**Remote control astronaut toy robot**

**Who and why**
- Children of early school age want a robot character that moves, dances and plays music from their own hand set, and that they can also pose by hand.
- A cheap mass-market gift; cost matters greatly. 100,000 sets a year.

**What it does**
- Seen standing, it is an astronaut on two feet, 210 to 265 mm tall.
- It glides at 0.2 to 0.4 m/s and spins on the spot. It also visibly steps, each foot going at least 5 mm ahead of the body.
- Lights, music, and a few keys on the robot itself.
- Arms and head are posed by hand and stay put: elbows bend at least 80 degrees, the head turns at least 40 degrees each way. A hand holds a pencil or flag of 20 g.

**Hand set**
- At least 12 commands, from 5 m, in front of the robot or behind it.
- Two robots can play in one room.
- No wider than 120 mm.

**Power**
- Ordinary household cells, no charger. Robot supply 6 V nominal.
- 2 hours of play at 3 W.

**Limits**
- Robot and hand set share our standard gift box, 290 x 275 x 135 mm.
- Complete set with cells: 800 g at most.
- Stands without tipping when tilted 10 degrees in any direction.

**Use and safety**
- Dry rooms, hard floors.
- Children will drop it, push it along and hold it while it drives. None of this may damage or overheat it.
- EN 71-1 and EN 62115. Battery openings need a tool, and their fasteners must not come loose in a child's hands.

The designer's answer:

**Feet that roll and step**

The brief asks for gliding, spinning and stepping. A cranked walker steps, but it neither glides nor spins. So I hide a driven wheel and a free idler in each foot. Driving the wheels in opposite directions spins the robot.

A motor at each hip could make the step, but that means two more motors and gear trains in a cheap toy. I let the wheels do it: pulse one, and its foot runs ahead. Each leg is two bars 36 mm long on 3 mm steel pins. One bar a side on free pins would let the torso pitch over; the second keeps torso and foot parallel. At 10 degrees of swing a foot moves 36 x sin 10 = 6.3 mm from the body.

A rocker across the back of the hips ties the legs, so one goes back as the other goes forward and the torso stays between them. The torso still stands on its legs like an upturned pendulum. About 4 N above the hips on 36 mm gives 145 N mm/rad of toppling. Two springs of 0.53 N/mm, acting 13.5 mm above the lower hip pins, give 2 x 0.53 x 13.5² = 193 N mm/rad of centring. The remainder is small on purpose. A full stride needs (193 - 145) x 0.175 / (2 x 36) = 0.12 N at a wheel, or 0.16 N with friction by estimate, and the idlers should hold against about 0.29 N there before the robot turns instead of stepping.

**Speed, torque and not falling over**

I expect 524 g for the robot with cells, but size the mechanisms for 590 g, because the pieces could add up to that. A small 130-size brushed motor runs at about 9,000 rpm under load. With a 28 mm wheel, a 10:30 crown gear and one 10:40 stage would give 1.1 m/s, far too fast. A second 10:40 stage makes 48:1: 188 rpm and 0.27 m/s.

Stall torque is 3.5 mN m x 48 x 0.73 = 123 mN m at the wheel; running torque is 30. Starting at 0.12 g takes 0.35 N a wheel. With the stride's 0.16 N that is 7 mN m on a 14 mm radius. Stall puts 12 N on the last tooth pair, about 40 MPa at the root of the thinner tooth if its tip takes it alone. Moist nylon yields at about 45 MPa and the roots are drawn sharp, so it isn't shown that the gears stand the half second before a stall is cut: the output gear needs rounded roots and a wider face. I pair acetal with nylon at every mesh.

The motor lies along the toe and the axle sits towards the heel, 65 mm behind the idler. I estimate the centre of mass at 94 mm high and 22 mm ahead of the axles. The toes then lift at 22/94 = 0.23 g, so the controller ramps every start and stop at 0.12 g. If a child tips the robot back, a skid under each heel, 12.5 mm behind the axle and 2.4 mm off the floor, touches at 11 degrees. Turning about its axle, 14 mm up, it would fall at atan(22/80) = 15. With flags held out behind, the toes lift at 13/100 = 0.13 g, hardly above the ramp, and it falls at atan(13/86) = 9, before the skid touches. The drive must move back, as worked out below.

**Four cells in the back**

3 W at 6 V is 0.5 A, so two hours take 1 Ah. AAA cells fall short at that current; four AA cells should manage it. Cells in the feet would lower the centre of mass, but need two doors and a supply running across both moving legs. I put them side by side in the back, behind one door. Its M2 screw is held in the door by a clip and runs in a metal nut. Ribs beside each plus contact hold a reversed cell 0.7 mm off it.

The cells take up the back, so the 28 mm speaker goes into the back of the helmet, and the main board into the front shell.

**Arms that stay where a child puts them**

Plastic rubbing on plastic would make friction depend on moulding tolerance. Instead each posed joint turns on a squeezed O-ring. With the arm level, a flag gripped in the middle of the hand's ring gives 0.2 N x 69 mm = 14 N mm at the shoulder and the arm itself about 11. I estimate the spread joint, with the same two rings as the elbow, holds 30 and the swing joint 50. The elbow sees about 16 against 30. A hanging arm meets the thigh, so it must be spread before it can swing all round. I accept that for the sake of the figure.

An ordinary pencil, about 7 mm thick, would lie loose in the hand's 15.6 mm ring and drop out through its 8 mm mouth. So a closed soft sleeve fills each ring, pressed in past two nibs that then hold it. The pencil is pushed in endwise through a lip with a 6 mm hole, and ribs on both sides of the lip keep it straight. Stretched by about 12%, the lip's inner millimetre alone pulls 2 MPa x 0.12 x 1.5 mm² = 0.36 N round the hole. That presses with 2 pi x 0.36 = 2.3 N and, at a friction of 0.5, holds 1.1 N against the pencil's 0.2. A flag needs a stick of the same thickness.

**Shells for 100,000 a year**

That volume pays for injection moulds, so nearly all structure is moulded. Visible shells are ABS with walls of 1.5 to 1.8 mm and one to two degrees of draft. The visor and chest lenses are polycarbonate, the gearbox halves nylon, the tyres and hand sleeves TPE and the keypad silicone.

Torso, head, shoulders and forearms part front from back. Journals, ear caps and hip caps lie in half seats along those seams, so the shells trap them and need no slides there. The exceptions are the grooved neck collar and shoulder pegs, and the foot dome with its two toe holes. The screws that close the visible shells enter from behind or below, so the face stays clean.

Motors, speaker, switches, screws, pins, O-rings and carbon key pills are bought. The drive axle is knurled steel wire, so gear and wheel can be pressed on.

**Hand set and wiring**

Radio would work round corners, but needs a radio at both ends. Infrared is cheaper, and two channels separate two robots. One receiver looks out through the visor and a second through the back of the helmet. Fifteen keys, two AA cells and the board fit a case 108 mm wide.

Only two wires go down each leg. They pass 12.5 mm inboard of the leg, through a 5 x 17 mm slot in the foot that also lets their plug through. Six pass through the neck's 14.5 mm bore, tied to the collar, and none enter the arms. The main board's five sockets have 2, 3, 4, 6 and 7 ways, so no two plugs can be swapped.

A child holding a wheel stalls a motor at about 0.9 A. The controller cuts it after half a second, with a resettable fuse behind that. A suppressor takes what the motors generate when the toy is pushed.

**Order of building**

Each gearbox is loaded from one side with gears, motor and both leg bars, then closed and set in its sole. The foot dome goes over the bars. The hip pins are pressed in after that, because they are 16 mm long and the dome's slot is 12.1 mm wide.

The front torso takes lenses and chest plate from outside, then lies on its face for keys, boards, springs and legs. A yoke screwed on behind shuts the hip pins in and carries the rocker. Arms and head are laid in, the plugs made and the back closed with six screws. For service those six screws open the torso, and loops in the leads let the back part from the front by 80 mm.

**Check against the brief**

- Height: met, 237 mm against 210 to 265.
- Gift box: met. The robot is 123 mm deep. With the arms at 29 degrees it is 210 mm wide, and the hand set on edge adds 33: 243 x 237 x 123 mm in 290 x 275 x 135.
- Mass: met, 630 g expected for the set against 800; about 700 g if the pieces come out heavy.
- Speed: met by calculation at 6 V, 0.27 m/s against 0.2 to 0.4. With the same running torque it falls to 0.2 at about 4.8 V, so the two-hour test must show that the cells stay above that. Spinning needs a floor test.
- Step: 6.3 mm by geometry against 5, met; stepping without turning is to be tested.
- Posing: elbow 90 degrees against 80 and head 45 each way against 40, met. The joints have margin on paper for 20 g if its centre lies near the hand; O-ring friction is to be tested, also after long squeezing. Gripping an ordinary pencil: met by estimate, as the sleeve holds 1.1 N against 0.2; the grip is to be tested.
- Tilt: 13 degrees backwards, the worst way, from an estimated centre of mass with the arms down. Both arms held out behind take about 3 degrees off: atan((22 - 2 x 11 / 5.1) / 98) = 10, too close to the target to count as met on an estimate. With a flag in each hand as well, the target is missed: the centre of mass comes to 22 mm - 2 x (14 + 11) N mm / 5.5 N = 13 mm ahead of the axles and about 100 mm up, so the robot falls at atan(13/100) = 7 degrees. The target asks for 100 x tan 10 = 18 mm, so before release the whole drive and the heels must move about 8 mm back, which gives 13 + 8 x 6/7 = 20 mm, as by estimate a seventh of the weight moves with them; this makes spinning harder, and the tilt is still to be tested. The ankles stay where they are, so how the gearbox, its clamps, the idler's mount and the motor leads then fit round them has to be worked out first. The model doesn't have this change.
- Lights, music and keys: three keys, met. Lamps in eyes and chest and a speaker are planned for the rest, but the boards are drawn bare: lamps, the switches under the keys and circuits aren't in the model yet. Loudness is to be tested.
- Supply: 4 x 1.5 = 6 V, met. Two hours at 3 W: to be tested with ordinary alkaline cells.
- Hand set: fifteen keys against 12 and 108 mm against 120, met. Two channels tell two robots apart, but both hand sets send at 38 kHz, so playing at the same moment is to be tested, as is the 5 m range. From the side the signal may depend on reflections.
- Battery openings: met, with captive screws. They need a screwdriver, and a 4 mm clip behind a 2.3 mm hole keeps each in its door.
- Drops, stalls, pushing, EN 71-1 and EN 62115: to be tested, stalls with the stronger output gear.
- Cost: not costed; moulds, parts and labour must be priced before release.

The weak spots are my own trades. The gearbox clears the floor by only 2 mm, so carpet and door sills stop it. Nothing is sealed. There are no encoders, so moves are timed and a dance will drift as the cells run down.

design.py (build123d, millimetres) builds the pieces and their assembly, and ends with product, the parts list, where each made piece names the folder of its shop programs. Its other words: bodies: what moves as one, the first standing still; joins: how the copies of a body hold; joints: a tree, each at 0 in the pose drawn; stops: copies that meet at the end of a range; loops: pins that close a linkage; couples: gears, screws, belts and cables; rolls: how it runs on the floor; springs: their two ends; cables: drawn only; order: each copy with the way it comes from, and how far; show: about six seconds of the product at work; along: threaded on before the wire is fixed; beside: lies by the product; limbs: a latch, tab or flap that bends as part of its piece; yearly: how many are made in a year; spec: the ratings, loads, sizes and flows of such a product; drives: what moves each axis; tools: tool points with their payload. Part 1 of 3:

FILE: design.py
"""Remote-control astronaut toy robot with its hand set."""

import functools
import math

from build123d import *


# Shells that part front from back are drawn with X to the side, Y up and Z forward; Z = 0 is their seam.
WALL, THIN_WALL, RIB = 1.8, 1.6, 1.3
DRAFT, RIB_DRAFT, DOME_DRAFT = 1, 0.6, 1.5
LIP, LIP_PLAY = 1.2, 0.1
PLAY, TIGHT, PRESS = 0.2, 0.08, 0.03  # on the diameter: running, plastic that grips, plastic on a steel pin
DEEP = 60  # further than any shell reaches from its seam
BOARD, BOARD_HOLE, BIG_BOARD_HOLE = 1.2, 2.2, 3.2

# Tapping screws for plastics
SCREW, SCREW_LONG, PILOT, CLEAR, BOSS = 2.6, 8, 2.15, 2.9, 5.5
SMALL_SCREW, SMALL_LONG, SMALL_PILOT, SMALL_CLEAR, SMALL_BOSS = 2, 6, 1.6, 2.3, 4.6
WELL, TOWER, SEAT = 5.6, 8.2, 1.6  # a screw's well, the tube round it and the floor under its head
STAKE, STAKE_HOLE, STAKE_HEAD = 2.6, 2.58, (4.4, 1)  # a peg that is heat-staked

# Head, about its centre
HEAD_Z, HEAD_BOTTOM = 187, -43.6
HELMET = [(0, -51), (14, -49), (27, -43), (39, -33), (46, -22.5), (49.2, -12), (50, 1), (47.6, 17), (42, 29), (32, 39.5), (17.5, 47.3), (0, 50)]
HELMET_DEEP, HELMET_FULL = 50, 2.2
VISOR = [(0, -35.2), (13, -35), (26, -33.2), (36, -28.2), (41.5, -21.5), (45, -11), (46, 2), (43.6, 16), (37.5, 27), (26.5, 36), (13.5, 39.9), (0, 40.7)]
VISOR_WALL, VISOR_GAP, VISOR_DRAFT, RIM_LAND = 1.4, 0.1, 0.8, 1
FACE_Z, FACE_WINDOW, MASK = 17.5, (-30, 30, -19, 19), 1.2  # the ledge behind the visor
VISOR_TABS, VISOR_TAB, TAB_HEAD = (3, 17, 23, 37), (5, 1.15), (7, 2.8, 0.9)  # in fortieths of the skirt, which is heat-staked behind the ledge
MASK_SCREWS, MASK_SEAT, MASK_BOSS = [(-37, 0), (37, 0)], 1.4, 7.5
HELMET_SCREWS = [(x, y) for x in (-28, 28) for y in (-25, 27)]
CHIN_HOLE, CHIN_Y = 1.5, -37.7
EAR_D, EAR_FOOT, EAR_TOP, EAR_ROUND, EAR_BUTTON, EAR_STEP = 30, 42, 55.5, 3.5, 17, 1.3
EYES, RECEIVER, EYE_D, RECEIVER_D, THROAT, THROAT_Z, FUNNEL_WALL = [(-16, 5), (16, 5)], (0, -9), 21, 17, 7, 14.5, 2.1
EYE_BOARD, EYE_BOARD_Z, EYE_SCREWS = (-27, 27, -16, 12), 9, [(-22, -11), (22, -11)]
SPEAKER_D, SPEAKER_HIGH, MAGNET_D, SPEAKER_Z = 28, 5.5, 14, -44.5
SPEAKER_SCREWS, GRILLE_HOLE, GRILLE_RINGS = [(-19.5, 0), (19.5, 0)], 1.8, [(0, 1), (5, 6), (10, 12)]
SPEAKER_PAD, CLAMP_Z = (8, 1.5), SPEAKER_Z + SPEAKER_HIGH + 1  # the clamp squeezes a foam disc by a third
REAR_EYE, REAR_EYE_Z, REAR_EYE_BODY, REAR_EYE_LENS = (0, 23.5), -41.3, (7, 6, 3.2), 5  # a second infrared receiver looks backward
LUG, LUG_OUT = 1.4, 3.6  # the lugs that hold a cap in a seam

# Neck collar and shoulder peg
COLLAR_D, COLLAR_BORE, COLLAR_FLANGE, COLLAR_KEY, COLLAR_LUG, NECK_STOP = 20, 14.5, 26, 24, (7, 16.5), 2
PEG_D, PEG_BORE, PEG_FLANGE, PEG_KEY = 10, 4.5, 14, 14
SEAT_LONG, FLANGE, CORD, GROOVE, SQUEEZED = 3.4, 1.6, 1.5, 2, 1.25  # a rubber ring brakes each in its seat
NECK_TURN, TIE_POST, TIE_Z, TIE_LEADS, TIE_WIDE = 45, (-2, 2, 7.3, 9.1), 7, 5.7, 2.5  # the head's leads are tied to a post on the collar

# Torso, about its waist
TORSO_Z, TORSO_TOP, TORSO_BOTTOM = 100, 43, -42
TRUNK = [(0, -41), (13, -40.6), (27, -38.6), (38, -31.5), (43.8, -20.5), (45.2, -10), (46.2, 0), (49.2, 7.5), (50.2, 16), (48.6, 27), (44.5, 37), (37.5, 43.3), (27, 46), (14, 47.2), (0, 47.5)]
TRUNK_CROWN, TRUNK_FULL = (-3, 3, 3, 9), 2.6
CHEST_DEEP, BACK_DEEP = 36, 30
THIGH = [(38, -68), (54, -62), (61.3, -48), (61.5, -37), (59.5, -27), (56.3, -17), (51.5, -7.5), (45, 0), (35, 2.5), (24, -6), (16.5, -23), (13.7, -42), (20, -61)]
THIGH_CROWN, THIGH_FULL = (37, 39, -38, -35), 2.3
THIGH_DEEP = 26
FLANK, FLANK_TILT = (45, 28.5), 18  # middle of the flat that a shoulder turns on, and the rise of its axis
PACK, PACK_ROUND, PACK_Z = (-34, 34, -35, 41.5), 7, -36  # the back pack holds the cells
TORSO_SCREWS = [(s * x, y) for s in (-1, 1) for x, y in ((24, 36.6), (39, 7), (21, -35.6))]
TORSO_JOINT, TORSO_LIP_END = 7, -33  # the towers reach this far into the front shell; the underside has no lip
PLATE = [(0, -0.8), (7, -0.8), (10, -3), (15, -11), (29, -7.8), (37.8, -2), (39.8, 8), (46.4, 16.5), (38.5, 38.5), (32, 41.3), (21, 41.5), (11, 39), (0, 38.2)]
BREAST = [(0, 2.5), (24, 2.5), (30.5, 6), (33, 16), (38, 23), (34.5, 36), (27, 38.5), (19, 33), (9.5, 31), (7, 28), (0, 28)]
NECKBAND = [(0, 27.4), (7.3, 27.4), (9.8, 30.3), (19.3, 32.4), (26.4, 37.2), (28.2, 40), (25.8, 40), (24.6, 38.5), (18.4, 34.4), (9, 32.4), (0, 32)]
PLATE_GAP, PLATE_THICK, BREAST_RISE, BAND_RISE = 0.15, 1.4, 0.9, 0.6
PLATE_SCREWS, PLATE_SEAT = [(-29, 18), (29, 18)], 24
PORT_Y, PORT_PITCH, PORT_D, PORT_BEZEL, PORT_TOP, PORT_LINK = 15, 15.5, 8, 11, 39, 1.4
CENTRE_PORT_D, CENTRE_BEZEL, CENTRE_TOP = 5, 14.5, 39.8
LENS_Z, LENS_FLANGE, LENS_WALL = 32.4, 10.6, 1
POWER_KEY = [(0, -11.3), (8.8, -7.3), (6.3, -2.3), (-6.3, -2.3), (-8.8, -7.3)]
SIDE_KEY = [(2, -21.5), (10.3, -21.5), (15, -15.2), (10.8, -11), (2, -14.4)]
KEY_BEZEL = [(0, -23.2), (11.2, -23.2), (17, -15.2), (9.6, -3.6), (6.8, -1.2), (0, -1.2)]
KEY_RISE, BEZEL_RISE, KEY_GAP = 2, 1, 0.25
KEY_STEMS, KEY_WALL, STEM_D = [(0, -6.3), (-7.8, -16.5), (7.8, -16.5)], 1.1, 1.9
CHEST_BOARD, CHEST_BOARD_Z = [(0, -29.5), (5, -29.5), (23.5, -20), (23.5, 21), (0, 21)], 20
CHEST_SCREWS = [(-19, 2), (19, 2), (0, -26)]  # the first two also carry the keys
TACT_HIGH, TACT_GAP, TACT_TRAVEL, CARRIER_Z, CARRIER_ARM, CARRIER_BAR = 4.3, 0.2, 0.25, 26.6, (2, 1), 8
MAIN_BOARD, MAIN_BOARD_Z = (-31, 31, -18, 26), 9  # in the front shell, with its sockets facing the open side
MAIN_SCREWS = [(x, y) for x in (-27, 27) for y in (-9, 9)]
PLUG_PITCH, PLUG_HIGH = 2, 6  # JST PH
PLUGS = {"left": ((-26, 0.5), 2), "right": ((25.5, 0.5), 3), "back": ((-14, -13), 4), "chest": ((-12.5, 22), 6), "head": ((6, 22), 7)}  # no two have the same number of ways
CHEST_PADS, EYE_PADS, REAR_EYE_PADS = (0, 6), (0, 4), (0, 9)  # where leads are soldered to the small boards
HIP_CAP, HIP_CAP_TILT, HIP_CAP_D, HIP_CAP_RISE, HIP_CAP_FOOT = (58.2, -22.7), 17, 16, 2.4, -4.8

# Battery bay for AA cells (IEC LR6, 14.5 x 50.5 at most), about the middle of its door; Z runs inward
CELL_D, CELL_LONG, CELL_PITCH, CELL_Z = 14.3, 50.3, 14.8, 9.1
BAY_LONG, BAY_DEEP, BAY_Y, DOOR, LEDGE = 57, 16.3, 0.5, 1.5, 0.8
DOOR_TABS, TAB_WIDE, DOOR_SCREW_X, DOOR_EAR, DOOR_CUP = (-10, 10), 7, -10, 5.4, 3.4
CLIP_ROOM, NUT_Z, NUT_FLATS, NUT_HIGH, SCREW_NECK = (4.8, 0.8), 5.6, 4, 1.6, (1.5, 3)  # a clip on its neck keeps the screw in the door; it runs in an ISO 4032 M2 nut
CONTACT, CONTACT_HIGH, CONTACT_WIDE, CONTACT_BAR, CONTACT_LEG = 0.5, 13, 6, 3.2, (3.2, 4.8)
POLE_RIB = (1.2, 9.5)  # ribs beside each plus contact pass the cell's pip, 1 high at least, and hold a reversed cell's flat end 0.7 off it
TAG_Y, TAG_HOLE, TAG_BEND, TAG_RADIUS = -3.2, 1, 45, 0.3
CONTACT_SPRING_D, CONTACT_WIRE, CONTACT_FREE = 4.6, 0.5, 8
CONTACT_SPRING_LONG = BAY_LONG - 2 * CONTACT - CELL_LONG
SWITCH, SWITCH_HOLES, SWITCH_STAND, SWITCH_AT = (10.4, 5.8, 5), 15, 6, (7.5, 35.8)  # slide switch SS12F15
SWITCH_TAG, SWITCH_KNOB = 3, 9

# Arm; the shoulder is drawn about the spread axis, the forearm about the elbow, the hand about its ring
SHOULDER_AT, SHOULDER_GAP = (57.5, 29.5), 0.3
SHOULDER = [(-3, -15.2), (5, -13.2), (12, -9), (16.4, -3), (18.2, 4), (17, 10.5), (13, 16.5), (6.5, 21.2), (-2, 23), (-10, 21), (-16, 16), (-19.5, 8), (-19.5, -2), (-16, -10), (-10, -14.6)]
SHOULDER_CROWN, SHOULDER_FULL, SHOULDER_CAP_D, CAP_THICK = (-9.3, 8.7, -8.8, 9.2), 2.1, 16, 1.5
SHOULDER_DEEP, CAP_KEY, HUB_D, SHOULDER_DOWEL = 15.5, (0, 6), 9.6, (0, 16)
JOURNAL, SMALL_RING, RING_SEAT, RING_ROOM = 5.3, (5, 1), 6.9, 1.4  # spread, elbow and wrist turn in squeezed O-rings
SPREAD, SPREAD_RANGE = 29, (22, 82)  # from plumb
ELBOW, TONGUE, LINK_HALF = 24.5, 4.3, 7.2
TRUNNION, TRUNNION_SEAT, BRIDGE_THICK = 8.5, 3.1, 2.3
LINK = [(TONGUE, -ELBOW - LINK_HALF - 1), (TONGUE, -16.8), (9, -15.6), (10, -13.8), (10, -10.5), (4, -1)]
CHEEKS = [(0, -13), (9, -12.6), (12.6, -9), (13, -2), (12.8, 4), (10.5, 7.1), (5, 7.5), (0, 7.5)]
CHEEK_CROWN, CHEEK_R = (-10, 10, -9, 0), 7.5
BARREL = [(0, -36.5), (6.5, -34.5), (11, -30.3), (14.3, -24), (15.8, -17), (15.2, -10.5), (12.5, -5), (7, -2), (0, -1.3)]
BARREL_CROWN, BARREL_FULL, WRIST = (-1, 1, -18.5, -16.5), 2.2, 31
BARREL_DEEP, BRIDGE, FOREARM_SCREWS, ELBOW_RANGE = 12.2, 6.5, [(-6, -18), (6, -18)], (0, 90)
HAND, HAND_D, HAND_BORE, HAND_WIDE, HAND_BASE, HAND_MOUTH = 44.5, 28.2, 15.6, 21, 15, (8.5, 14)
HAND_GROOVE, HAND_NIB, HAND_NIB_D = (18.8, 25), (5.3, -6.4), 2.4
SLEEVE_SQUEEZE, SLEEVE_END, SLEEVE_GUIDE, SLEEVE_LIP = 0.1, 1, 8, (6, 1.5)  # a soft sleeve fills the ring; the hole in its lip is smaller than a pencil
FOREARM_LINE = (0.5, 0.25)  # the seam down the forearm is a groove, and the shells part front from back
WRIST_HEAD, WRIST_SEAT = 8.2, 3.1

# Leg: a parallelogram inside thigh and foot. A rocker joins the two legs, so that one goes back as the other goes forward and the torso stays between them.
# Two springs of 0.53 N/mm centre them with 192 N mm/rad against 145 of the torso's weight: with friction a full stride takes 0.16 N at each wheel, and the idlers hold 0.29 N before the robot turns.
LEG_X, HIP_Z, LEG, STRIDE = 41, 77, 36, 10
LINK_AHEAD, LINK_ABOVE = 13, 6
LEG_PIN, HIP_PIN, ANKLE_PIN, PIN_PLAY, PIN_GRIP, EYE_HALF, POST_WIDE, ROD_WIDE = 3, 16, 18, 0.1, 2.8, 5.8, 7, 6
LEG_FLANGE, LEG_WEB, LEG_GUIDE = 1.8, 2, EYE_HALF + 0.25  # the bars are H sections; the slots in thigh and foot back them up when a foot is twisted
TAIL, TAIL_WIDE, TAIL_THICK, SPRING_PEG, SPRING_GUIDE, HIP_FORK = 13.5, 5, 4.2, (3.4, 2.2), (3.6, 5), (6.4, 7.9)
HIP_SPRING_D, HIP_WIRE, HIP_SPRING_LONG, HIP_SPRING_FREE = 4.8, 0.4, 10, 13
YOKE_Z, YOKE_EDGES, YOKE_SCREW_X = -5.3, (-6.7, 5.5, 9.5), 27  # the yoke closes the hip pins' seats; its edges lie below and above the hip axis
BALL_ARM, BALL_D, ROCKER_THICK, ROCKER_HUB, ROCKER_END, ROCKER_PLAY = 10, 4.6, 3, 10, 8.4, 0.1
WIRE_X, WIRE_WAY, WIRE_SLOT = 28.5, 4.4, (5, 17)  # the motor leads pass beside the hip; the slot in the foot passes their JST PH plug

# Foot, about the floor under the hip; X is outward, Y backward, Z up
FOOT_WIDE, TOE, FOOT_SEAM, FOOT_TOP, SOLE_BOTTOM = 72.4, -72, 16, 56.1, 3.5
HEEL = 42
FOOT_SQUARE, FOOT_FULL, FOOT_CROWN, SOLE_FULL, SOLE_CROWN = 2.7, 2.2, (-25, 20.5, -29, 28), 1.45, (-10, 10, -36, 26)
FOOT_LINES, FOOT_LINE, FOOT_LINE_BEND = (-24, 23), (0.8, 0.3), (31, 8, 65)  # two lines run down the toe; at this height they turn inward on this radius, through this angle
PATCH, PATCH_THICK = [(-14.6, 25.6), (14.6, 25.6), (9, 43.6), (-9, 43.6)], 1.8
PATCH_PEGS, PATCH_PAD = [(-6, 31), (6, 31)], -66.4
FOOT_SCREWS, FOOT_JOINT = [(s * x, y) for s in (-1, 1) for x, y in ((20, -41), (25.5, 15))], 35
GUARD, GUARD_BOTTOM = (3.8, 11.6), 2.6  # the idler runs between two guards and stands out under them
SKID, SKID_D, SKID_ROUND, SKID_GAP = (-15.5, 34.5), 7, 2.2, 2.4  # a heel skid meets the floor at a tilt of 11 degrees, short of the 15 at which the robot would fall
IDLER_Y, IDLER_D, IDLER_WIDE, IDLER_PIN = -43, 10, 7, 20
SOLE_WALL, LEG_OPENING, BOX_CLAMPS, BOX_CRADLES, NOSE = 1.5, (-LEG_GUIDE, LEG_GUIDE, -19, 13), (-37.2, 22), (-28, 0), 3.6

# Gearbox, X backward, Y up, Z across; 10:30, 10:40 and 10:40 make 48:1
MODULE, PINION_TEETH, CROWN_TEETH, WHEEL_TEETH, SHIFT, BACKLASH = 0.5, 10, 30, 40, 0.3, 0.12  # the backlash comes off the wheels, so that the pinions keep their tips
AXLE_AT, COMPOUND_AT, CROWN_AT, SHAFT = (22, 14), (14.5, 24), (2, 24), 2
MOTOR_D, MOTOR_FLAT, MOTOR_LONG, MOTOR_X, MOTOR_SHAFT, PINION_LONG = 20.1, 15.1, 25, -13.5, 9.4, 4.5  # size 130
MOTOR_NOSE, MOTOR_TAIL = (6.15, 1.7), (10, 2.3)  # its two bearing bosses
MOTOR_TAG, PINION_BORE, GEAR_HUB, THRUST = (8, 3), 1.95, 7, (4, 5.4)  # the thrust bosses: their diameter, and their faces from the middle
GEAR_PIN, PIN_FLOORS, END_FLOAT, CROWN_FLOAT, LEAD_IN = 16, (8.2, -8.4), 0.3, 0.05, 0.35  # the gears' pins are pressed home in the case, and have room in the cover
BOX_FRONT, BOX_BACK, BOX_UNDER, BOX_TOP = -40.2, 34.4, 12.3, 36.4
BOX = [(BOX_FRONT, BOX_UNDER), (8, BOX_UNDER), (11.2, 6.2), (16.5, 2), (27.5, 2), (BOX_BACK, 8.2), (BOX_BACK, BOX_TOP), (BOX_FRONT, BOX_TOP)]
BOX_CHEEK = [(-35, 35), (17, 35), (15, 44), (-9, 52), (-17, 52), (-34, 44)]
BOX_HALF, BOX_OUT, BOX_WALL, BOX_SCREWS = 7.6, 9.2, 1.3, [(-29.5, 39.6), (11, 39.6), (29.8, 29.6)]
WHEEL_D, RIM_D, WHEEL_WIDE, WHEEL_IN, WHEEL_HUB = 28, 23, 8, 9.8, 5.5
BEAD, TYRE_STRETCH, MOTOR_TIE = (0.4, 0.8), 0.2, (-21, 44.5)  # a bead on the rim keeps the tyre on; the motor's leads are tied to the cheek

# Hand set, about the centre key, lying on its back
PAD = [(0, -39), (22, -39), (37, -34), (54, -19), (54, 22), (46, 33), (31, 39.5), (19, 38.5), (14, 43.5), (0, 43.5)]
PAD_SEAM, PAD_TOP, PAD_ROUND, PAD_DRAFT, PAD_SCREWS = 18, 29.6, 3.5, 2, [(x, y) for x in (-42, 42) for y in (-14, 16)]
PAD_BOARD = [(0, -34), (22, -34), (47, -19), (47, 21), (31, 34), (9, 34), (6, 37.5), (0, 37.5)]
PAD_BOARD_Z, PAD_BAY_Y, PAD_SWITCH_AT, PAD_PLUG, EMITTER_Y = 21, -6, (8, 25), (-40, 1), 35.3  # the emitter's joints lie beyond the keypad
PAD_FIELD = [(0, -32.4), (12, -32.4), (25, -26), (28, -20), (37, -14), (37, 15), (27, 21), (23, 28), (12, 34), (0, 34.5)]
TRIM_WINDOWS = [[(41, 2.5), (47.2, 2.5), (47.2, 19.8), (41.5, 27.8), (30, 32.8), (25.5, 32), (30, 24.5), (41, 18)], [(41, -2.5), (41, -16.5), (31.5, -23), (27.8, -30.2), (33.5, -28.2), (47.2, -16.2), (47.2, -2.5)]]
TRIM_THICK, PAD_LAMP = 1.3, (32.5, 28.5)
TRIM_PEGS = [(0, 37.8)] + [(s * x, y) for s in (1, -1) for x, y in ((21, 32.2), (45, 0), (22.5, -31.5))]
CENTRE_KEY_D, ARROW_R, RING_R = 13, 14, 27.5
ARROW_KEY, RING_KEY = [(-5.6, -5), (0, -3.6), (5.6, -5), (9.2, -0.2), (4, 4.2), (-4, 4.2), (-9.2, -0.2)], [(-5.5, -3.5), (5.5, -3.5), (7, 3.5), (-7, 3.5)]
MAT, MAT_HALF, MAT_TOP, MAT_RIB_D, PAD_KEY_HIGH, KEY_TRAVEL = 1, 35, 33.3, 42.4, 9.8, 0.8
PILL_D, PILL_THICK = 3.4, 0.5  # a carbon pill under each key bridges its contact on the board
AIR_WAY = (1.2, 0.3)  # grooves under the mat vent the keys' hollows


# ---------------------------------------------------------------- outlines and features

def grade(degrees):
    return math.tan(math.radians(degrees))


def whole(half):
    """A symmetric outline from its right half, which runs from the bottom to the top."""
    return half + [(-x, y) for x, y in reversed(half) if x]


def cornered(half):
    """The same for a straight-sided outline: a point on the middle line stays only where it is a corner."""
    points = whole(half)
    return [p for k, p in enumerate(points) if p[0] or p[1] != points[k - 1][1]]


def flipped(outline, hand=-1):
    return [(hand * x, y) for x, y in outline[::hand]]


def rect(x0, x1, y0, y1):
    (x0, x1), (y0, y1) = sorted((x0, x1)), sorted((y0, y1))
    return [(x0, y0), (x1, y0), (x1, y1), (x0, y1)]


def turned(outline, angle, at=(0, 0)):
    c, s = math.cos(math.radians(angle)), math.sin(math.radians(angle))
    return [(at[0] + x * c - y * s, at[1] + x * s + y * c) for x, y in outline]


def shrunk(outline, by):
    """A polygon with each side moved inward."""
    points = [Vector(p) for p in outline]
    inward = [Vector(0, 0, 1).cross(b - a).normalized() for a, b in zip(points, points[1:] + points[:1])]
    return [p + (a + b) * (by / (1 + a.dot(b))) for p, a, b in zip(points, inward[-1:] + inward[:-1], inward)]


def stations(outline, by, count=40):
    """Evenly spaced points on the smooth curve through an outline, moved inward."""
    curve = Edge.make_spline([Vector(p) for p in outline], periodic=True)
    return [curve.position_at(k / count) + Vector(0, 0, 1).cross(curve.tangent_at(k / count)) * by for k in range(count)]


def hoop(points, z):
    return Wire([Edge.make_spline([p + Vector(0, 0, z) for p in points], periodic=True, parameters=list(range(len(points) + 1)))])


def tapered(outline, z0, z1, r=0, inset=0, draft=DRAFT, smooth=False):
    """A prism that has the outline at z0, corners of radius r, and narrows toward z1 by the draft."""
    ends = [(z0, inset), (z1, inset + abs(z1 - z0) * grade(draft))]
    if smooth:
        return Solid.make_loft([hoop(stations(outline[2:] + outline[:2], by), z) for z, by in ends], ruled=True)
    foot, top = ([Vector(p.X, p.Y, z) for p in shrunk(outline, by)] for z, by in ends)
    sides = [(foot[k - 1], foot[k], top[k], top[k - 1]) for k in range(len(outline))]
    prism = Solid(Shell([Face(Wire.make_polygon(corners)) for corners in (foot, top, *sides)])).fix()
    return prism.fillet(r, [e for e in prism.edges() if abs(e.center().Z - (z0 + z1) / 2) < 0.01]) if r else prism


def cone(at, d, z0, z1, draft=RIB_DRAFT):
    """A round pin of diameter d at z0 that narrows toward z1 by the draft."""
    plane, high = Plane((*at, z0), x_dir=(1, 0, 0), z_dir=(0, 0, z1 - z0)), abs(z1 - z0)
    return Solid.make_cone(d / 2, d / 2 - high * grade(draft), high, plane) if draft else Solid.make_cylinder(d / 2, high, plane)


def block(outline, z0, z1, mode=Mode.ADD, **shape):
    add(tapered(outline, z0, z1, **shape), mode=mode)


def posts(places, d, z0, z1, draft=RIB_DRAFT, mode=Mode.ADD):
    add([cone(at, d, z0, z1, draft) for at in places], mode=mode)


def holes(places, d, z0, z1, draft=0):
    posts(places, d, z0, z1, draft, Mode.SUBTRACT)


def ribs(outlines, z0, z1):
    """In the room of a shell: spares ribs whose free edge lies at z0."""
    add([tapered(outline, z0, z1, draft=-RIB_DRAFT) for outline in outlines], mode=Mode.SUBTRACT)


def bosses(places, z0, z1, d=BOSS, pilot=PILOT):
    """In the room of a shell: spares screw bosses whose mouth lies at z0, cored down to the wall."""
    tubes = [cone(at, d, z0, z1, -RIB_DRAFT) for at in places]
    add([tube - cone(at, pilot, z0, z1) for tube, at in zip(tubes, places)] if pilot else tubes, mode=Mode.SUBTRACT)


def wells(places, z, way=-1):
    """The wells of screws that come from that way and clamp a tower's end at z."""
    return [cone(at, WELL, z + way * SEAT, z + way * DEEP, -RIB_DRAFT) for at in places]


def screw_wells(places, z, way=-1):
    add(wells(places, z, way), mode=Mode.SUBTRACT)
    holes(places, CLEAR, z - way, z + way * (SEAT + 1))


def spigots(places, z=0):
    """The bosses stand out of their shell and locate it in the towers' sockets."""
    posts(places, BOSS, z, z - LIP)
    holes(places, PILOT, z - LIP, z, 0)


def sockets(places, z=0):
    holes(places, BOSS + PLAY, z - LIP, z + 1, -DRAFT)
    screw_wells(places, z - LIP)


def stake_heads(places, z, staked):
    """The heads under Z, or the length of peg that is melted down to them."""
    d, high = STAKE_HEAD if staked else (STAKE - 0.04, STAKE_HEAD[1] * (STAKE_HEAD[0] / STAKE) ** 2)
    posts(places, d, z, z - high)


def both_ways(outline, half, **shape):
    """A prism that is drafted each way from the parting plane."""
    return tapered(outline, 0, half, **shape) + tapered(outline, 0, -half, **shape)


def revolved(profile):
    """A solid of revolution about Z from its (radius, z) corners."""
    return Solid.revolve(Face(Wire.make_polygon([(r, 0, z) for r, z in profile])), 360, Axis.Z)


def half_seat(at, angle, d, u0, u1, side, z=0):
    """The notch in a shell's rim for a round piece that lies in the seam, or z beyond it, from u0 to u1 along its axis."""
    plane = Plane((*at, z), x_dir=(0, 0, side), z_dir=(*turned([(1, 0)], angle)[0], 0)).offset(u0)
    arch = Edge.make_three_point_arc((0, -d / 2), (d / 2, 0), (0, d / 2))
    mouth = Wire.make_polygon([(0, d / 2), (-3 - z, d / 2 + 0.2), (-3 - z, -d / 2 - 0.2), (0, -d / 2)], close=False)
    return Solid.extrude(plane * Face(Wire([arch, *mouth.edges()])), plane.z_dir * (u1 - u0))


def cap_ribs(at, angle, d, foot, side):
    """In the room of a shell: spares the two notched ribs that hold a cap by its lugs."""
    ribs([turned(rect(foot - max(2.4, d / 7.5), foot + 12, s * (d / 2 + 0.8), s * (d / 2 + 0.8 + RIB)), angle, at) for s in (1, -1)], -LIP, side * DEEP)
    notch = rect(foot - 0.1, foot + LUG + 0.1, -d / 2 - LUG_OUT + 0.6, d / 2 + LUG_OUT - 0.6)
    block(turned(notch, angle, at), side * (d / 5 + 0.2), -side * 2, draft=-RIB_DRAFT)


def dome(rim, crown, deep, full, wall=0, side=1, past=0):
    """A smooth half body: the rim at Z = 0, drawn in to a flat crown (x0, x1, y0, y1) that deep. full: 2 is elliptic, more is squarer.
    With a wall it is the room inside, which may run past the seam."""
    outer, edge, deep = stations(rim, 0), stations(rim, wall), deep - wall
    (x0, x1), (y0, y1) = ((min(v), max(v)) for v in ([p.X for p in outer], [p.Y for p in outer]))
    top = [Vector(crown[0] + (crown[1] - crown[0]) * (p.X - x0) / (x1 - x0), crown[2] + (crown[3] - crown[2]) * (p.Y - y0) / (y1 - y0)) for p in outer]
    levels = [(1, -past / deep)] if past else []
    for k in range(11):
        c, s = math.cos(k * math.pi / 20), math.sin(k * math.pi / 20)
        reach = (abs(c) ** full + s ** full) ** (-1 / full)
        levels.append((c * reach, s * reach))
    lean = deep * grade(DOME_DRAFT)
    return Solid.make_loft([hoop([t + (e - t - (e - t).normalized() * lean * g) * f for e, t in zip(edge, top)], side * deep * g) for f, g in levels])


def seam_face(body):
    return body.faces().filter_by(Plane.XY).sort_by(lambda f: abs(f.center().Z))[0]


def lip_joint(skin, wall, side, above=-DEEP):
    """The front shell carries a lip of half its wall, and the rear one the rebate for it; both end at that height."""
    face = seam_face(skin((wall + side * LIP_PLAY) / 2, side)) & Face(Wire.make_polygon(rect(-2 * DEEP, 2 * DEEP, above + side * LIP_PLAY, DEEP)))
    extrude(face, LIP, dir=(0, 0, -1), mode=Mode.ADD if side > 0 else Mode.SUBTRACT)


def clipped(body, outline, wall, side, past):
    """A half body with flats: what lies within a drafted polygon."""
    return body & tapered(outline, -side * (past + 1), side * DEEP, inset=wall - (past + 1) * grade(DRAFT))


# ---------------------------------------------------------------- skins

@functools.cache
def helmet_skin(wall=0, side=1, past=0):
    ball = dome(whole(HELMET), (-2, 2, -2, 2), HELMET_DEEP, HELMET_FULL, wall, side, past)
    return clipped(ball, rect(-DEEP, DEEP, HEAD_BOTTOM, DEEP), wall, side, past)


@functools.cache
def trunk_skin(wall=0, side=1, past=0):
    return dome(whole(TRUNK), TRUNK_CROWN, CHEST_DEEP if side > 0 else BACK_DEEP, TRUNK_FULL, wall, side, past)


def torso_flats(low=TORSO_BOTTOM, high=TORSO_TOP, out=0):
    """The flat bottom, the two flanks and the flat top."""
    return whole([(FLANK[0] + out + (FLANK[1] - y) * grade(FLANK_TILT), y) for y in (low, high)])


@functools.cache
def torso_skin(wall=0, side=1, past=0):
    thigh = dome(THIGH, THIGH_CROWN, THIGH_DEEP, THIGH_FULL, wall, side, past)
    body = trunk_skin(wall, side, past) + [thigh, thigh.mirror(Plane.YZ)]
    if side < 0:
        body += tapered(rect(*PACK), PACK_Z + wall, PACK_Z / 4, r=PACK_ROUND - wall, inset=wall, draft=-DRAFT)
    return clipped(body, torso_flats(), wall, side, past)


FLANK_FROM_SHOULDER = (FLANK[0] - SHOULDER_AT[0], FLANK[1] - SHOULDER_AT[1])


@functools.cache
def shoulder_skin(wall=0, side=1, past=0):
    ball = dome(SHOULDER, SHOULDER_CROWN, SHOULDER_DEEP, SHOULDER_FULL, wall, side, past)
    return clipped(ball, turned(rect(SHOULDER_GAP, DEEP, -DEEP, DEEP), FLANK_TILT, FLANK_FROM_SHOULDER), wall, side, past)


@functools.cache
def forearm_skin(wall=0, side=1, past=0):
    barrel = clipped(dome(whole(BARREL), BARREL_CROWN, BARREL_DEEP, BARREL_FULL, wall, side, past), rect(-DEEP, DEEP, -WRIST, -CHEEK_R), wall, side, past)
    cheeks = dome(whole(CHEEKS), CHEEK_CROWN, CHEEK_R, 2, wall, side, past)
    fork = rect(-TONGUE - PLAY, TONGUE + PLAY, -CHEEK_R, DEEP)
    return (barrel + cheeks) - tapered(fork, -side * (past + 1), side * DEEP, inset=-wall + (past + 1) * grade(DRAFT), draft=-DRAFT)


def foot_plan():
    turns = [math.pi / 2 + k * math.pi / 12 for k in range(24)]
    full = lambda v: math.copysign(abs(round(v, 9)) ** (2 / FOOT_SQUARE), v)
    return [(FOOT_WIDE / 2 * full(math.cos(t)), (TOE + HEEL) / 2 + (HEEL - TOE) / 2 * full(math.sin(t))) for t in turns]


@functools.cache
def foot_skin(wall=0, side=1, past=0):
    """The dome (side 1) or the sole (side -1), with their seam at Z = 0."""
    if side > 0:
        return dome(foot_plan(), FOOT_CROWN, FOOT_TOP - FOOT_SEAM, FOOT_FULL, wall, side, past)
    return dome(foot_plan(), SOLE_CROWN, FOOT_SEAM - SOLE_BOTTOM, SOLE_FULL, wall, side, past)


# ---------------------------------------------------------------- head

def visor_prism(z, inset, draft):
    return tapered(whole(VISOR), z, DEEP, inset=inset, draft=draft, smooth=True)


def rim_land():
    """What is taken off the helmet's rim round the visor, so that it ends in a land and not in a feather edge."""
    outline = whole(VISOR)[3:] + whole(VISOR)[:3]
    heights = [max(hit.Z for hit, normal in helmet_skin().find_intersection_points(Axis(p, (0, 0, 1)))) for p in stations(outline, -RIM_LAND - 0.2)]
    wavy = lambda by: hoop([p + Vector(0, 0, z) for p, z in zip(stations(outline, by), heights)], 0)
    return Solid.make_loft([hoop(stations(outline, 6), FACE_Z + 0.5), wavy(1), wavy(-4), hoop(stations(outline, -5), DEEP)], ruled=True)


def helmet_seats(side):
    ears = [half_seat((0, 0), angle, EAR_D + 0.3, EAR_FOOT + LUG + 1, DEEP, side) for angle in (0, 180)]
    return ears + [half_seat((0, HEAD_BOTTOM), -90, COLLAR_D + PLAY, -WALL - 1, 1, side)]


def helmet_ribs(side):
    for angle in (0, 180):
        cap_ribs((0, 0), angle, EAR_D, EAR_FOOT, side)
    key = COLLAR_KEY / 2 + PLAY
    ribs([rect(s * key, s * (key + RIB), HEAD_BOTTOM, HEAD_BOTTOM + WALL + 3) for s in (1, -1)], -LIP, side * DEEP)


def chin_hole():
    return cone((0, CHIN_Y), CHIN_HOLE, FACE_Z, DEEP, 0)


def visor_tabs(wide, thick):
    """Outlines that lie along the middle of the visor's skirt."""
    line = stations(whole(VISOR), VISOR_GAP + VISOR_WALL / 2)
    ways = [line[k + 1] - line[k - 1] for k in VISOR_TABS]
    return [turned(rect(-wide / 2, wide / 2, -thick / 2, thick / 2), math.degrees(math.atan2(w.Y, w.X)), (line[k].X, line[k].Y)) for k, w in zip(VISOR_TABS, ways)]


def make_helmet_front():
    with BuildPart() as room:
        add(helmet_skin(WALL, 1, 4))
        add(visor_prism(FACE_Z - WALL, -WALL, -RIB_DRAFT), mode=Mode.SUBTRACT)
        helmet_ribs(1)
        bosses(HELMET_SCREWS, -LIP, FACE_Z)
    with BuildPart() as shell:
        add(helmet_skin())
        add(visor_prism(FACE_Z, 0, -RIB_DRAFT), mode=Mode.SUBTRACT)
        add(rim_land(), mode=Mode.SUBTRACT)
        lip_joint(helmet_skin, WALL, 1, HEAD_BOTTOM + 3)
        add(room.part, mode=Mode.SUBTRACT)
        block(rect(*FACE_WINDOW), FACE_Z - WALL - 1, FACE_Z + 1, r=5, draft=0, mode=Mode.SUBTRACT)
        for slot in visor_tabs(VISOR_TAB[0] + PLAY, VISOR_TAB[1] + PLAY / 2):
            block(slot, FACE_Z - WALL - 0.5, FACE_Z, draft=0, mode=Mode.SUBTRACT)
        holes(MASK_SCREWS, CLEAR, FACE_Z - WALL - 1, FACE_Z + 1)
        holes(MASK_SCREWS, WELL, FACE_Z - WALL - 1, FACE_Z - MASK_SEAT)
        add([*helmet_seats(1), chin_hole()], mode=Mode.SUBTRACT)
    return shell.part


def grille():
    return [turned([(r, 0)], 360 * k / count)[0] for r, count in GRILLE_RINGS for k in range(count)]


def rear_eye_port():
    """The funnel that the rear receiver looks out of."""
    r = REAR_EYE_LENS / 2 + PLAY
    return Pos(*REAR_EYE, REAR_EYE_Z) * revolved([(0, 0), (r, 0), (r, -0.8), (r + 8 * grade(30), -8.8), (0, -8.8)])


def make_helmet_rear():
    with BuildPart() as room:
        add(helmet_skin(WALL, -1, 4))
        helmet_ribs(-1)
        bosses(HELMET_SCREWS, -LIP, -DEEP, TOWER, None)
        bosses(SPEAKER_SCREWS, CLAMP_Z, -DEEP, SMALL_BOSS, SMALL_PILOT)
        r = SPEAKER_D / 2
        add(revolved([(r - 1.2, -DEEP), (r + 1.4, -DEEP), (r + 1.2, SPEAKER_Z + 1.6), (r + 0.15, SPEAKER_Z + 1.6), (r + 0.1, SPEAKER_Z), (r - 1, SPEAKER_Z)]), mode=Mode.SUBTRACT)
        holes([REAR_EYE], REAR_EYE_LENS + 2 * WALL, REAR_EYE_Z, REAR_EYE_Z - 8, -30)
        half = REAR_EYE_BODY[1] / 2 + PLAY / 2
        ribs([turned(rect(-2, 2, s * half, s * (half + RIB)), 0, REAR_EYE) for s in (1, -1)], REAR_EYE_Z + 2, REAR_EYE_Z - 4)
    with BuildPart() as shell:
        add(helmet_skin(0, -1))
        lip_joint(helmet_skin, WALL, -1, HEAD_BOTTOM + 3)
        add(room.part, mode=Mode.SUBTRACT)
        screw_wells(HELMET_SCREWS, -LIP)
        holes(grille(), GRILLE_HOLE, SPEAKER_Z, -DEEP)
        add([*helmet_seats(-1), rear_eye_port()], mode=Mode.SUBTRACT)
    return shell.part


def make_visor(staked=True):
    with BuildPart() as room:
        add(helmet_skin(VISOR_WALL))
        add(visor_prism(FACE_Z - 1, VISOR_GAP + VISOR_WALL, VISOR_DRAFT), mode=Mode.INTERSECT)
    with BuildPart() as visor:
        add(helmet_skin())
        add(visor_prism(FACE_Z, VISOR_GAP, VISOR_DRAFT), mode=Mode.INTERSECT)
        add(room.part, mode=Mode.SUBTRACT)
        wide, thick, high = TAB_HEAD
        for tab, head in zip(visor_tabs(*VISOR_TAB), visor_tabs(wide, thick)):
            block(tab, FACE_Z, FACE_Z - WALL - (0 if staked else math.prod(TAB_HEAD) / math.prod(VISOR_TAB)), draft=RIB_DRAFT)
            if staked:
                block(head, FACE_Z - WALL, FACE_Z - WALL - high, draft=0)
    return visor.part


def funnels(grown):
    """The reflectors of the two eyes and the receiver's funnel, which is open 60 degrees to each side."""
    mouths = [(at, EYE_D) for at in EYES] + [(RECEIVER, RECEIVER_D)]
    return [Pos(at) * revolved([(0, THROAT_Z), (THROAT / 2 + grown, THROAT_Z), (THROAT / 2 + grown, THROAT_Z + 0.5), (d / 2 + grown, FACE_Z + MASK), (0, FACE_Z + MASK)]) for at, d in mouths]


def make_eye_mask():
    with BuildPart() as mask:
        block(whole(VISOR), FACE_Z, FACE_Z + MASK, inset=VISOR_GAP + VISOR_WALL + 0.6, smooth=True)
        add(funnels(FUNNEL_WALL))
        add(funnels(0), mode=Mode.SUBTRACT)
        posts(EYE_SCREWS, SMALL_BOSS, EYE_BOARD_Z + BOARD, FACE_Z, -RIB_DRAFT)
        holes(EYE_SCREWS, SMALL_PILOT, EYE_BOARD_Z + BOARD, FACE_Z, RIB_DRAFT)
        posts(MASK_SCREWS, BOSS, FACE_Z + MASK_BOSS, FACE_Z, -RIB_DRAFT)
        holes(MASK_SCREWS, PILOT, FACE_Z + MASK_BOSS, FACE_Z, RIB_DRAFT)
    return mask.part


def cap_lugs(d, foot):
    block(rect(-d / 5, d / 5, -d / 2 - LUG_OUT, d / 2 + LUG_OUT), foot, foot + LUG, r=1)


def make_ear_cap():
    with BuildPart() as room:
        posts([(0, 0)], EAR_D - 2 * THIN_WALL, EAR_FOOT, EAR_TOP - THIN_WALL, DRAFT)
        fillet(room.edges().sort_by(Axis.Z)[-1], EAR_ROUND - THIN_WALL)
        posts([(0, 0)], EAR_BUTTON - 2 * THIN_WALL, EAR_TOP - THIN_WALL, EAR_TOP + EAR_STEP - THIN_WALL, 30)
    with BuildPart() as cap:
        posts([(0, 0)], EAR_D, EAR_FOOT, EAR_TOP, DRAFT)
        fillet(cap.edges().sort_by(Axis.Z)[-1], EAR_ROUND)
        posts([(0, 0)], EAR_BUTTON + 1.5, EAR_TOP, EAR_TOP + EAR_STEP, 30)
        cap_lugs(EAR_D, EAR_FOOT)
        add(room.part, mode=Mode.SUBTRACT)
    return cap.part


def make_speaker_clamp():
    with BuildPart() as clamp:
        with BuildSketch():
            SlotCenterToCenter(SPEAKER_SCREWS[1][0] - SPEAKER_SCREWS[0][0], 9)
        extrude(amount=THIN_WALL, taper=DRAFT)
        block(rect(-4, 4, 0, REAR_EYE[1] + 2), 0, THIN_WALL, r=2)  # keeps the rear receiver in its seat
        holes(SPEAKER_SCREWS, SMALL_CLEAR, 0, THIN_WALL)
    return clamp.part


SPOOL_FOOT, COLLAR_HEAD, PEG_HEAD = -SEAT_LONG - PLAY, 2.5, 2.2  # inner faces of the flanges, from the torso's skin


def spool(d, bore, flange, key, head):
    """A hollow journal with a groove for its rubber ring, a round flange in the torso and a square one that keys it in the limb."""
    r, root, middle = d / 2, (d + PLAY) / 2 - SQUEEZED, -SEAT_LONG / 2
    add(revolved([(0, SPOOL_FOOT - FLANGE), (flange / 2, SPOOL_FOOT - FLANGE), (flange / 2, SPOOL_FOOT), (r, SPOOL_FOOT), (r, middle - GROOVE / 2),
                  (root, middle - GROOVE / 2), (root, middle + GROOVE / 2), (r, middle + GROOVE / 2), (r, head), (0, head)]))
    block(rect(-key / 2, key / 2, -key / 2, key / 2), head, head + FLANGE, r=1.5)
    holes([(0, 0)], bore, SPOOL_FOOT - FLANGE, head + FLANGE, RIB_DRAFT)


def make_neck_collar():
    with BuildPart() as collar:
        spool(COLLAR_D, COLLAR_BORE, COLLAR_FLANGE, COLLAR_KEY, COLLAR_HEAD)
        block(rect(-COLLAR_LUG[0] / 2, COLLAR_LUG[0] / 2, -COLLAR_LUG[1], -COLLAR_D / 2), SPOOL_FOOT, SPOOL_FOOT - FLANGE, draft=0)
        block(rect(*TIE_POST), COLLAR_HEAD + FLANGE, TIE_Z + 5, draft=RIB_DRAFT)
    return collar.part


def make_shoulder_peg():
    with BuildPart() as peg:
        spool(PEG_D, PEG_BORE, PEG_FLANGE, PEG_KEY, PEG_HEAD)
    return peg.part


# ---------------------------------------------------------------- battery bay and switch, alike in robot and hand set

def cell_rows(cells):
    return [(k - (cells - 1) / 2) * CELL_PITCH for k in range(cells)]


def door_screw(cells):
    return DOOR_SCREW_X, cells * CELL_PITCH / 2 + DOOR_EAR


def door_ear(cells, wide):
    x, y = door_screw(cells)
    return rect(x - wide / 2, x + wide / 2, y - wide, y + wide / 2)


def contacts(cells):
    """The end (1 or -1), the middle and the count of cells of each contact plate: they put the cells in series."""
    rows = cell_rows(cells)
    bridges = [((-1) ** k, (rows[k] + rows[k + 1]) / 2, 2) for k in range(cells - 1)]
    return bridges + [(-1, rows[0], 1), (-1, rows[-1], 1)]


def bay_tub(cells):
    """What the room of the shell spares for the bay."""
    half, boss = cells * CELL_PITCH / 2, NUT_FLATS / 2 + WALL
    return [tapered(rect(-BAY_LONG / 2, BAY_LONG / 2, -half, half), BAY_DEEP + THIN_WALL, 1, r=2, inset=-WALL, draft=-RIB_DRAFT),
            tapered(door_ear(cells, 11.2), DOOR_CUP + 1.4, 1, r=5, draft=-RIB_DRAFT),
            tapered(turned(rect(-boss, boss, -DOOR_EAR, DOOR_EAR - 0.2), 0, door_screw(cells)), NUT_Z + NUT_HIGH + 0.5, 1, r=1, draft=-RIB_DRAFT)]


def nut_pocket(cells):
    """The door screw's nut is pressed in from inside, past a lead-in."""
    hexagon = [turned([((NUT_FLATS - TIGHT / 2) / 2 / math.cos(math.pi / 6), 0)], 60 * k, door_screw(cells))[0] for k in range(6)]
    return tapered(hexagon, NUT_Z, NUT_Z + NUT_HIGH, draft=0) + tapered(hexagon, NUT_Z + NUT_HIGH, NUT_Z + NUT_HIGH + 0.6, draft=-30)


def bay_well(cells):
    half = cells * CELL_PITCH / 2
    with BuildPart() as well:
        block(rect(-BAY_LONG / 2, BAY_LONG / 2, -half, half), BAY_DEEP, -1, draft=-RIB_DRAFT)
        ribs([rect(-18, 18, y + (CELL_PITCH - RIB) / 2, y + (CELL_PITCH + RIB) / 2) for y in cell_rows(cells)[:-1]], BAY_DEEP - 3.2, BAY_DEEP)
        block(rect(-BAY_LONG / 2 - LEDGE, BAY_LONG / 2 + LEDGE, -half - 0.2, half + LEDGE), DOOR, -1, draft=-DRAFT)
        block(door_ear(cells, 8), DOOR_CUP, -1, r=3.9, draft=-DRAFT)
        posts([door_screw(cells)], CLIP_ROOM[0], DOOR_CUP, DOOR_CUP + CLIP_ROOM[1], DRAFT)
        posts([door_screw(cells)], SMALL_CLEAR, DOOR_CUP, NUT_Z, 0)
        for k, y in enumerate(cell_rows(cells)):
            end, gap = (-1) ** k, CONTACT_WIDE / 2 + PLAY
            ribs([rect(end * (BAY_LONG / 2 - POLE_RIB[0]), end * (BAY_LONG / 2 + 0.5), y + s * gap, y + s * (gap + RIB)) for s in (1, -1)], BAY_DEEP - POLE_RIB[1], BAY_DEEP)
    return well.part


def tab_windows(cells):
    half = cells * CELL_PITCH / 2
    return [tapered(rect(x - TAB_WIDE / 2 - 1.2, x + TAB_WIDE / 2 + 1.2, -half - 3.2, -half + 0.9), BAY_DEEP + 2, WALL, draft=3) for x in DOOR_TABS]


def leg_slots(cells):
    """Each contact passes through the floor with one leg a cell."""
    half = (CONTACT_LEG[0] - TIGHT) / 2
    return [tapered(rect(end * (BAY_LONG / 2 - CONTACT), end * BAY_LONG / 2, y - half, y + half), BAY_DEEP, BAY_DEEP + THIN_WALL, draft=0) for end in (1, -1) for y in cell_rows(cells)]


def switch_screws(at):
    return [(at[0] + s * SWITCH_HOLES / 2, at[1]) for s in (1, -1)]


def switch_slot(at, z):
    block(rect(at[0] - 3.4, at[0] + 3.4, at[1] - 1.8, at[1] + 1.8), z - 1, z + WALL + 1, r=0.6, draft=0, mode=Mode.SUBTRACT)


def make_door(cells):
    half, screw = cells * CELL_PITCH / 2, door_screw(cells)
    with BuildPart() as door:
        block(rect(-BAY_LONG / 2 - LEDGE + 0.15, BAY_LONG / 2 + LEDGE - 0.15, -half + 0.1, half + LEDGE - 0.15), DOOR, 0, r=0.6)
        block(door_ear(cells, 7.5), DOOR, 0, r=3.6)
        posts([screw], 7.1, DOOR, DOOR_CUP)
        holes([screw], 4.8, DOOR_CUP - 1.2, 0)
        holes([screw], SMALL_CLEAR, 0, DOOR_CUP)
        for x in DOOR_TABS:
            block(rect(x - TAB_WIDE / 2, x + TAB_WIDE / 2, -half + 0.1, -half + 2), DOOR, WALL + 0.1, draft=0)
            block(rect(x - TAB_WIDE / 2, x + TAB_WIDE / 2, -half - 1.6, -half + 2), WALL + 0.1, WALL + 1.3, draft=0)
    return door.part


def make_battery_door():
    return make_door(4)


def contact_outline(cells):
    """A tongue for each cell, joined by a bar that passes over the polarity ribs; the legs below Y = 0 are also the solder tags."""
    half, (wide, long), bar = CONTACT_WIDE / 2, CONTACT_LEG, CONTACT_HIGH - CONTACT_BAR
    tongue = [(-half, bar), (-half, 0), (-wide / 2, 0), (-wide / 2, -long), (wide / 2, -long), (wide / 2, 0), (half, 0), (half, bar)]
    points = [(row + x, y) for row in cell_rows(cells) for x, y in tongue][1:-1]
    return [*points, (points[-1][0], CONTACT_HIGH), (points[0][0], CONTACT_HIGH)]


def make_contact(cells, bent=True):
    """Once the plate is in its bay, the tags are bent over behind the floor."""
    root, arc = -THIN_WALL - 0.05, math.radians(TAG_BEND) * (TAG_RADIUS + CONTACT / 2)
    axis = Axis((0, root, CONTACT + TAG_RADIUS), (-1, 0, 0))
    with BuildPart() as plate:
        with BuildSketch() as flat:
            Polygon(*contact_outline(cells), align=None)
            fillet(flat.vertices(), 0.3)
            with Locations([(x, TAG_Y) for x in cell_rows(cells)]):
                Circle(TAG_HOLE / 2, mode=Mode.SUBTRACT)
        extrude(amount=CONTACT)
        if bent:
            tags = plate.part & tapered(rect(-DEEP, DEEP, -DEEP, root - arc), -1, 1, draft=0)
            block(rect(-DEEP, DEEP, -DEEP, root), -1, 1, draft=0, mode=Mode.SUBTRACT)
            revolve(plate.faces().group_by(Axis.Y)[0], axis, TAG_BEND)
            add([tag.moved(Pos(0, arc)).rotate(axis, TAG_BEND) for tag in tags.solids()])
    return plate.part


def make_bridge_contact():
    return make_contact(2)


def make_end_contact():
    return make_contact(1)


def coil(d, wire, long):
    with BuildPart() as spring:
        with BuildSketch():
            Circle(d / 2)
            Circle(d / 2 - wire, mode=Mode.SUBTRACT)
        extrude(amount=long)
    return spring.part


def make_contact_spring():
    return coil(CONTACT_SPRING_D, CONTACT_WIRE, CONTACT_SPRING_LONG)

# ---------------------------------------------------------------- torso

HIP_Y, BAY_AT = HIP_Z - TORSO_Z, Pos(0, BAY_Y, PACK_Z)
PORTS = [(-PORT_PITCH, PORT_Y), (PORT_PITCH, PORT_Y)]
KEYS, SLEEVES = [POWER_KEY, flipped(SIDE_KEY), SIDE_KEY], CHEST_SCREWS[:2]
YOKE_SCREWS = [(s * YOKE_SCREW_X, HIP_Y) for s in (1, -1)]
HIP_RIBS = [(s * (LEG_X + k * HIP_FORK[0]), s * (LEG_X + k * HIP_FORK[1])) for s in (1, -1) for k in (1, -1)]


def sided(at, angle):
    """A place and direction on the robot's left, and the same on its right."""
    return [(at, angle), ((-at[0], at[1]), 180 - angle)]


def stride_stop(side):
    """How far the slot under the thigh runs: its front end stops the parallel link, its rear end the leg post."""
    ahead, above, wide = (LINK_AHEAD, LINK_ABOVE, ROD_WIDE) if side > 0 else (0, 0, POST_WIDE)
    return ahead + (HIP_Y + above - TORSO_BOTTOM - 0.2) * grade(STRIDE) + wide / 2 / math.cos(math.radians(STRIDE))


def torso_seats(side):
    seats = [half_seat((0, TORSO_TOP), 90, COLLAR_D + PLAY, -SEAT_LONG - 1, 1, side)]
    seats += [half_seat(at, angle, PEG_D + PLAY, -SEAT_LONG - 1, 1, side) for at, angle in sided(FLANK, FLANK_TILT)]
    seats += [half_seat(at, angle, HIP_CAP_D + 0.3, HIP_CAP_FOOT + 0.5, 3, side) for at, angle in sided(HIP_CAP, HIP_CAP_TILT)]
    for s in (1, -1):
        seats.append(tapered(rect(s * LEG_X - LEG_GUIDE, s * LEG_X + LEG_GUIDE, TORSO_BOTTOM - 2, TORSO_BOTTOM + WALL + 0.5), side * stride_stop(side), -side * 3, draft=-RIB_DRAFT))
        seats.append(half_seat((s * WIRE_X, TORSO_BOTTOM), -90, WIRE_WAY, -WALL - 1, 1, side))
    return seats


def torso_ribs(side):
    """Seats of neck, shoulders and hip caps."""
    far = side * DEEP
    half = COLLAR_FLANGE / 2 + 1.5 + (NECK_STOP if side > 0 else 0)
    pads = [rect(-half, half, TORSO_TOP - SEAT_LONG, TORSO_TOP)]
    pads += [turned(rect(-SEAT_LONG, 0, -PEG_FLANGE / 2 - 1, PEG_FLANGE / 2 + 1), angle, at) for at, angle in sided(FLANK, FLANK_TILT)]
    ribs(pads, -LIP, far)
    for at, angle in sided(HIP_CAP, HIP_CAP_TILT):
        cap_ribs(at, angle, HIP_CAP_D, HIP_CAP_FOOT, side)


def pin_seats(above, ahead, side):
    return [half_seat((s * LEG_X, HIP_Y + above), 0, LEG_PIN + PIN_PLAY, -HIP_PIN / 2 - 0.5, HIP_PIN / 2 + 0.5, side, ahead) for s in (1, -1)]


def hip_ribs():
    """In the room of the front shell: the forks that the hip pins lie in, the springs' guides and the yoke's bosses."""
    ribs([rect(*x, TORSO_BOTTOM, HIP_Y + LINK_ABOVE + 6.5) for x in HIP_RIBS], -LIP, DEEP)
    seat = TAIL_WIDE / 2 + HIP_SPRING_LONG
    ribs([rect(s * LEG_X - 3, s * LEG_X + 3, HIP_Y + TAIL - RIB / 2, HIP_Y + TAIL + RIB / 2) for s in (1, -1)], seat, DEEP)
    bosses([(s * LEG_X, HIP_Y + TAIL) for s in (1, -1)], seat - SPRING_GUIDE[1], DEEP, SPRING_GUIDE[0], None)
    add(pin_seats(0, 0, 1) + pin_seats(LINK_ABOVE, LINK_AHEAD, 1))
    bosses(YOKE_SCREWS, TORSO_JOINT - LIP, DEEP)


def lens_tray(grown):
    half = LENS_FLANGE / 2 + 0.3
    return tapered(rect(-PORT_PITCH - half, PORT_PITCH + half, PORT_Y - half, PORT_Y + half), LENS_Z - grown, DEEP, r=half - 0.2 + grown, inset=-grown, draft=-DRAFT)


def plate_cups(grown):
    return [cone(at, BOSS + 0.4 + 2 * grown, PLATE_SEAT - grown, DEEP, -RIB_DRAFT) for at in PLATE_SCREWS]


def make_torso_front():
    neck_stop = turned([(COLLAR_LUG[1], -COLLAR_LUG[0] / 2)], 90 - NECK_TURN)[0][0] + 0.1
    with BuildPart() as room:
        add(torso_skin(WALL, 1, 4))
        torso_ribs(1)
        hip_ribs()
        ribs([rect(s * neck_stop, s * (neck_stop + NECK_STOP), TORSO_TOP + SPOOL_FOOT - FLANGE - 0.4, TORSO_TOP) for s in (1, -1)], 2, DEEP)
        bosses(TORSO_SCREWS, TORSO_JOINT, DEEP)
        ribs([rect(x - RIB / 2, x + RIB / 2, y + math.copysign(2, y), y + math.copysign(10, y)) for x, y in TORSO_SCREWS if abs(y) > 30], TORSO_JOINT + 1, DEEP)
        ribs([rect(x + s * 2, x + s * 4.2, y - RIB / 2, y + RIB / 2) for x, y in SLEEVES for s in (1, -1)], CARRIER_Z + CARRIER_ARM[1], DEEP)
        bosses(CHEST_SCREWS, CHEST_BOARD_Z + BOARD, DEEP, SMALL_BOSS, SMALL_PILOT)
        bosses(MAIN_SCREWS, MAIN_BOARD_Z, DEEP)
        add([lens_tray(THIN_WALL), *plate_cups(SEAT)], mode=Mode.SUBTRACT)
    with BuildPart() as shell:
        add(torso_skin())
        add(trunk_skin(-BEZEL_RISE) & tapered(cornered(KEY_BEZEL), CARRIER_Z - 2, DEEP, r=1.5, inset=-0.2))
        lip_joint(torso_skin, WALL, 1, TORSO_LIP_END)
        add(room.part, mode=Mode.SUBTRACT)
        add([lens_tray(0), *plate_cups(0), *torso_seats(1)], mode=Mode.SUBTRACT)
        add([tapered(key, CARRIER_Z, DEEP, r=1.2, inset=-KEY_GAP, draft=0) for key in KEYS], mode=Mode.SUBTRACT)
        holes([*PORTS, (0, PORT_Y)], 5.5, LENS_Z - 3, LENS_Z)
        holes(PLATE_SCREWS, CLEAR, PLATE_SEAT - 3, PLATE_SEAT)
    return shell.part


def make_torso_rear():
    with BuildPart() as room:
        add(torso_skin(WALL, -1, 4))
        torso_ribs(-1)
        reach = LEG_X + HIP_FORK[1] + 0.6  # clear of the yoke
        block(rect(-reach, reach, HIP_Y + YOKE_EDGES[0], HIP_Y + YOKE_EDGES[2]), YOKE_Z - WALL - PLAY, 0, draft=-RIB_DRAFT)
        add([BAY_AT * part for part in bay_tub(4)], mode=Mode.SUBTRACT)
        bosses(TORSO_SCREWS, TORSO_JOINT, -DEEP, TOWER, None)
        for x, y in TORSO_SCREWS:
            if abs(y) > 30:  # these towers join the wall and the bay
                block(rect(x - 4.3, x + 4.3, y - math.copysign(5.4, y), y + math.copysign(12, y)), -LIP, -DEEP, r=2.5, draft=-RIB_DRAFT, mode=Mode.SUBTRACT)
        ribs([rect(*x, TORSO_BOTTOM, HIP_Y + YOKE_EDGES[1]) for x in HIP_RIBS[::2]], YOKE_Z - WALL - PLAY, -DEEP)  # behind the yoke's ends
        bosses(switch_screws(SWITCH_AT), PACK_Z + WALL + SWITCH_STAND, PACK_Z, SMALL_BOSS, SMALL_PILOT)
    with BuildPart() as shell:
        add(torso_skin(0, -1))
        lip_joint(torso_skin, WALL, -1, TORSO_LIP_END)
        add(room.part, mode=Mode.SUBTRACT)
        add([BAY_AT * part for part in (bay_well(4), nut_pocket(4), *tab_windows(4), *leg_slots(4))], mode=Mode.SUBTRACT)
        switch_slot(SWITCH_AT, PACK_Z)
        posts(TORSO_SCREWS, TOWER, TORSO_JOINT, -LIP, -RIB_DRAFT)
        screw_wells(TORSO_SCREWS, TORSO_JOINT)
        add(torso_seats(-1), mode=Mode.SUBTRACT)
    return shell.part
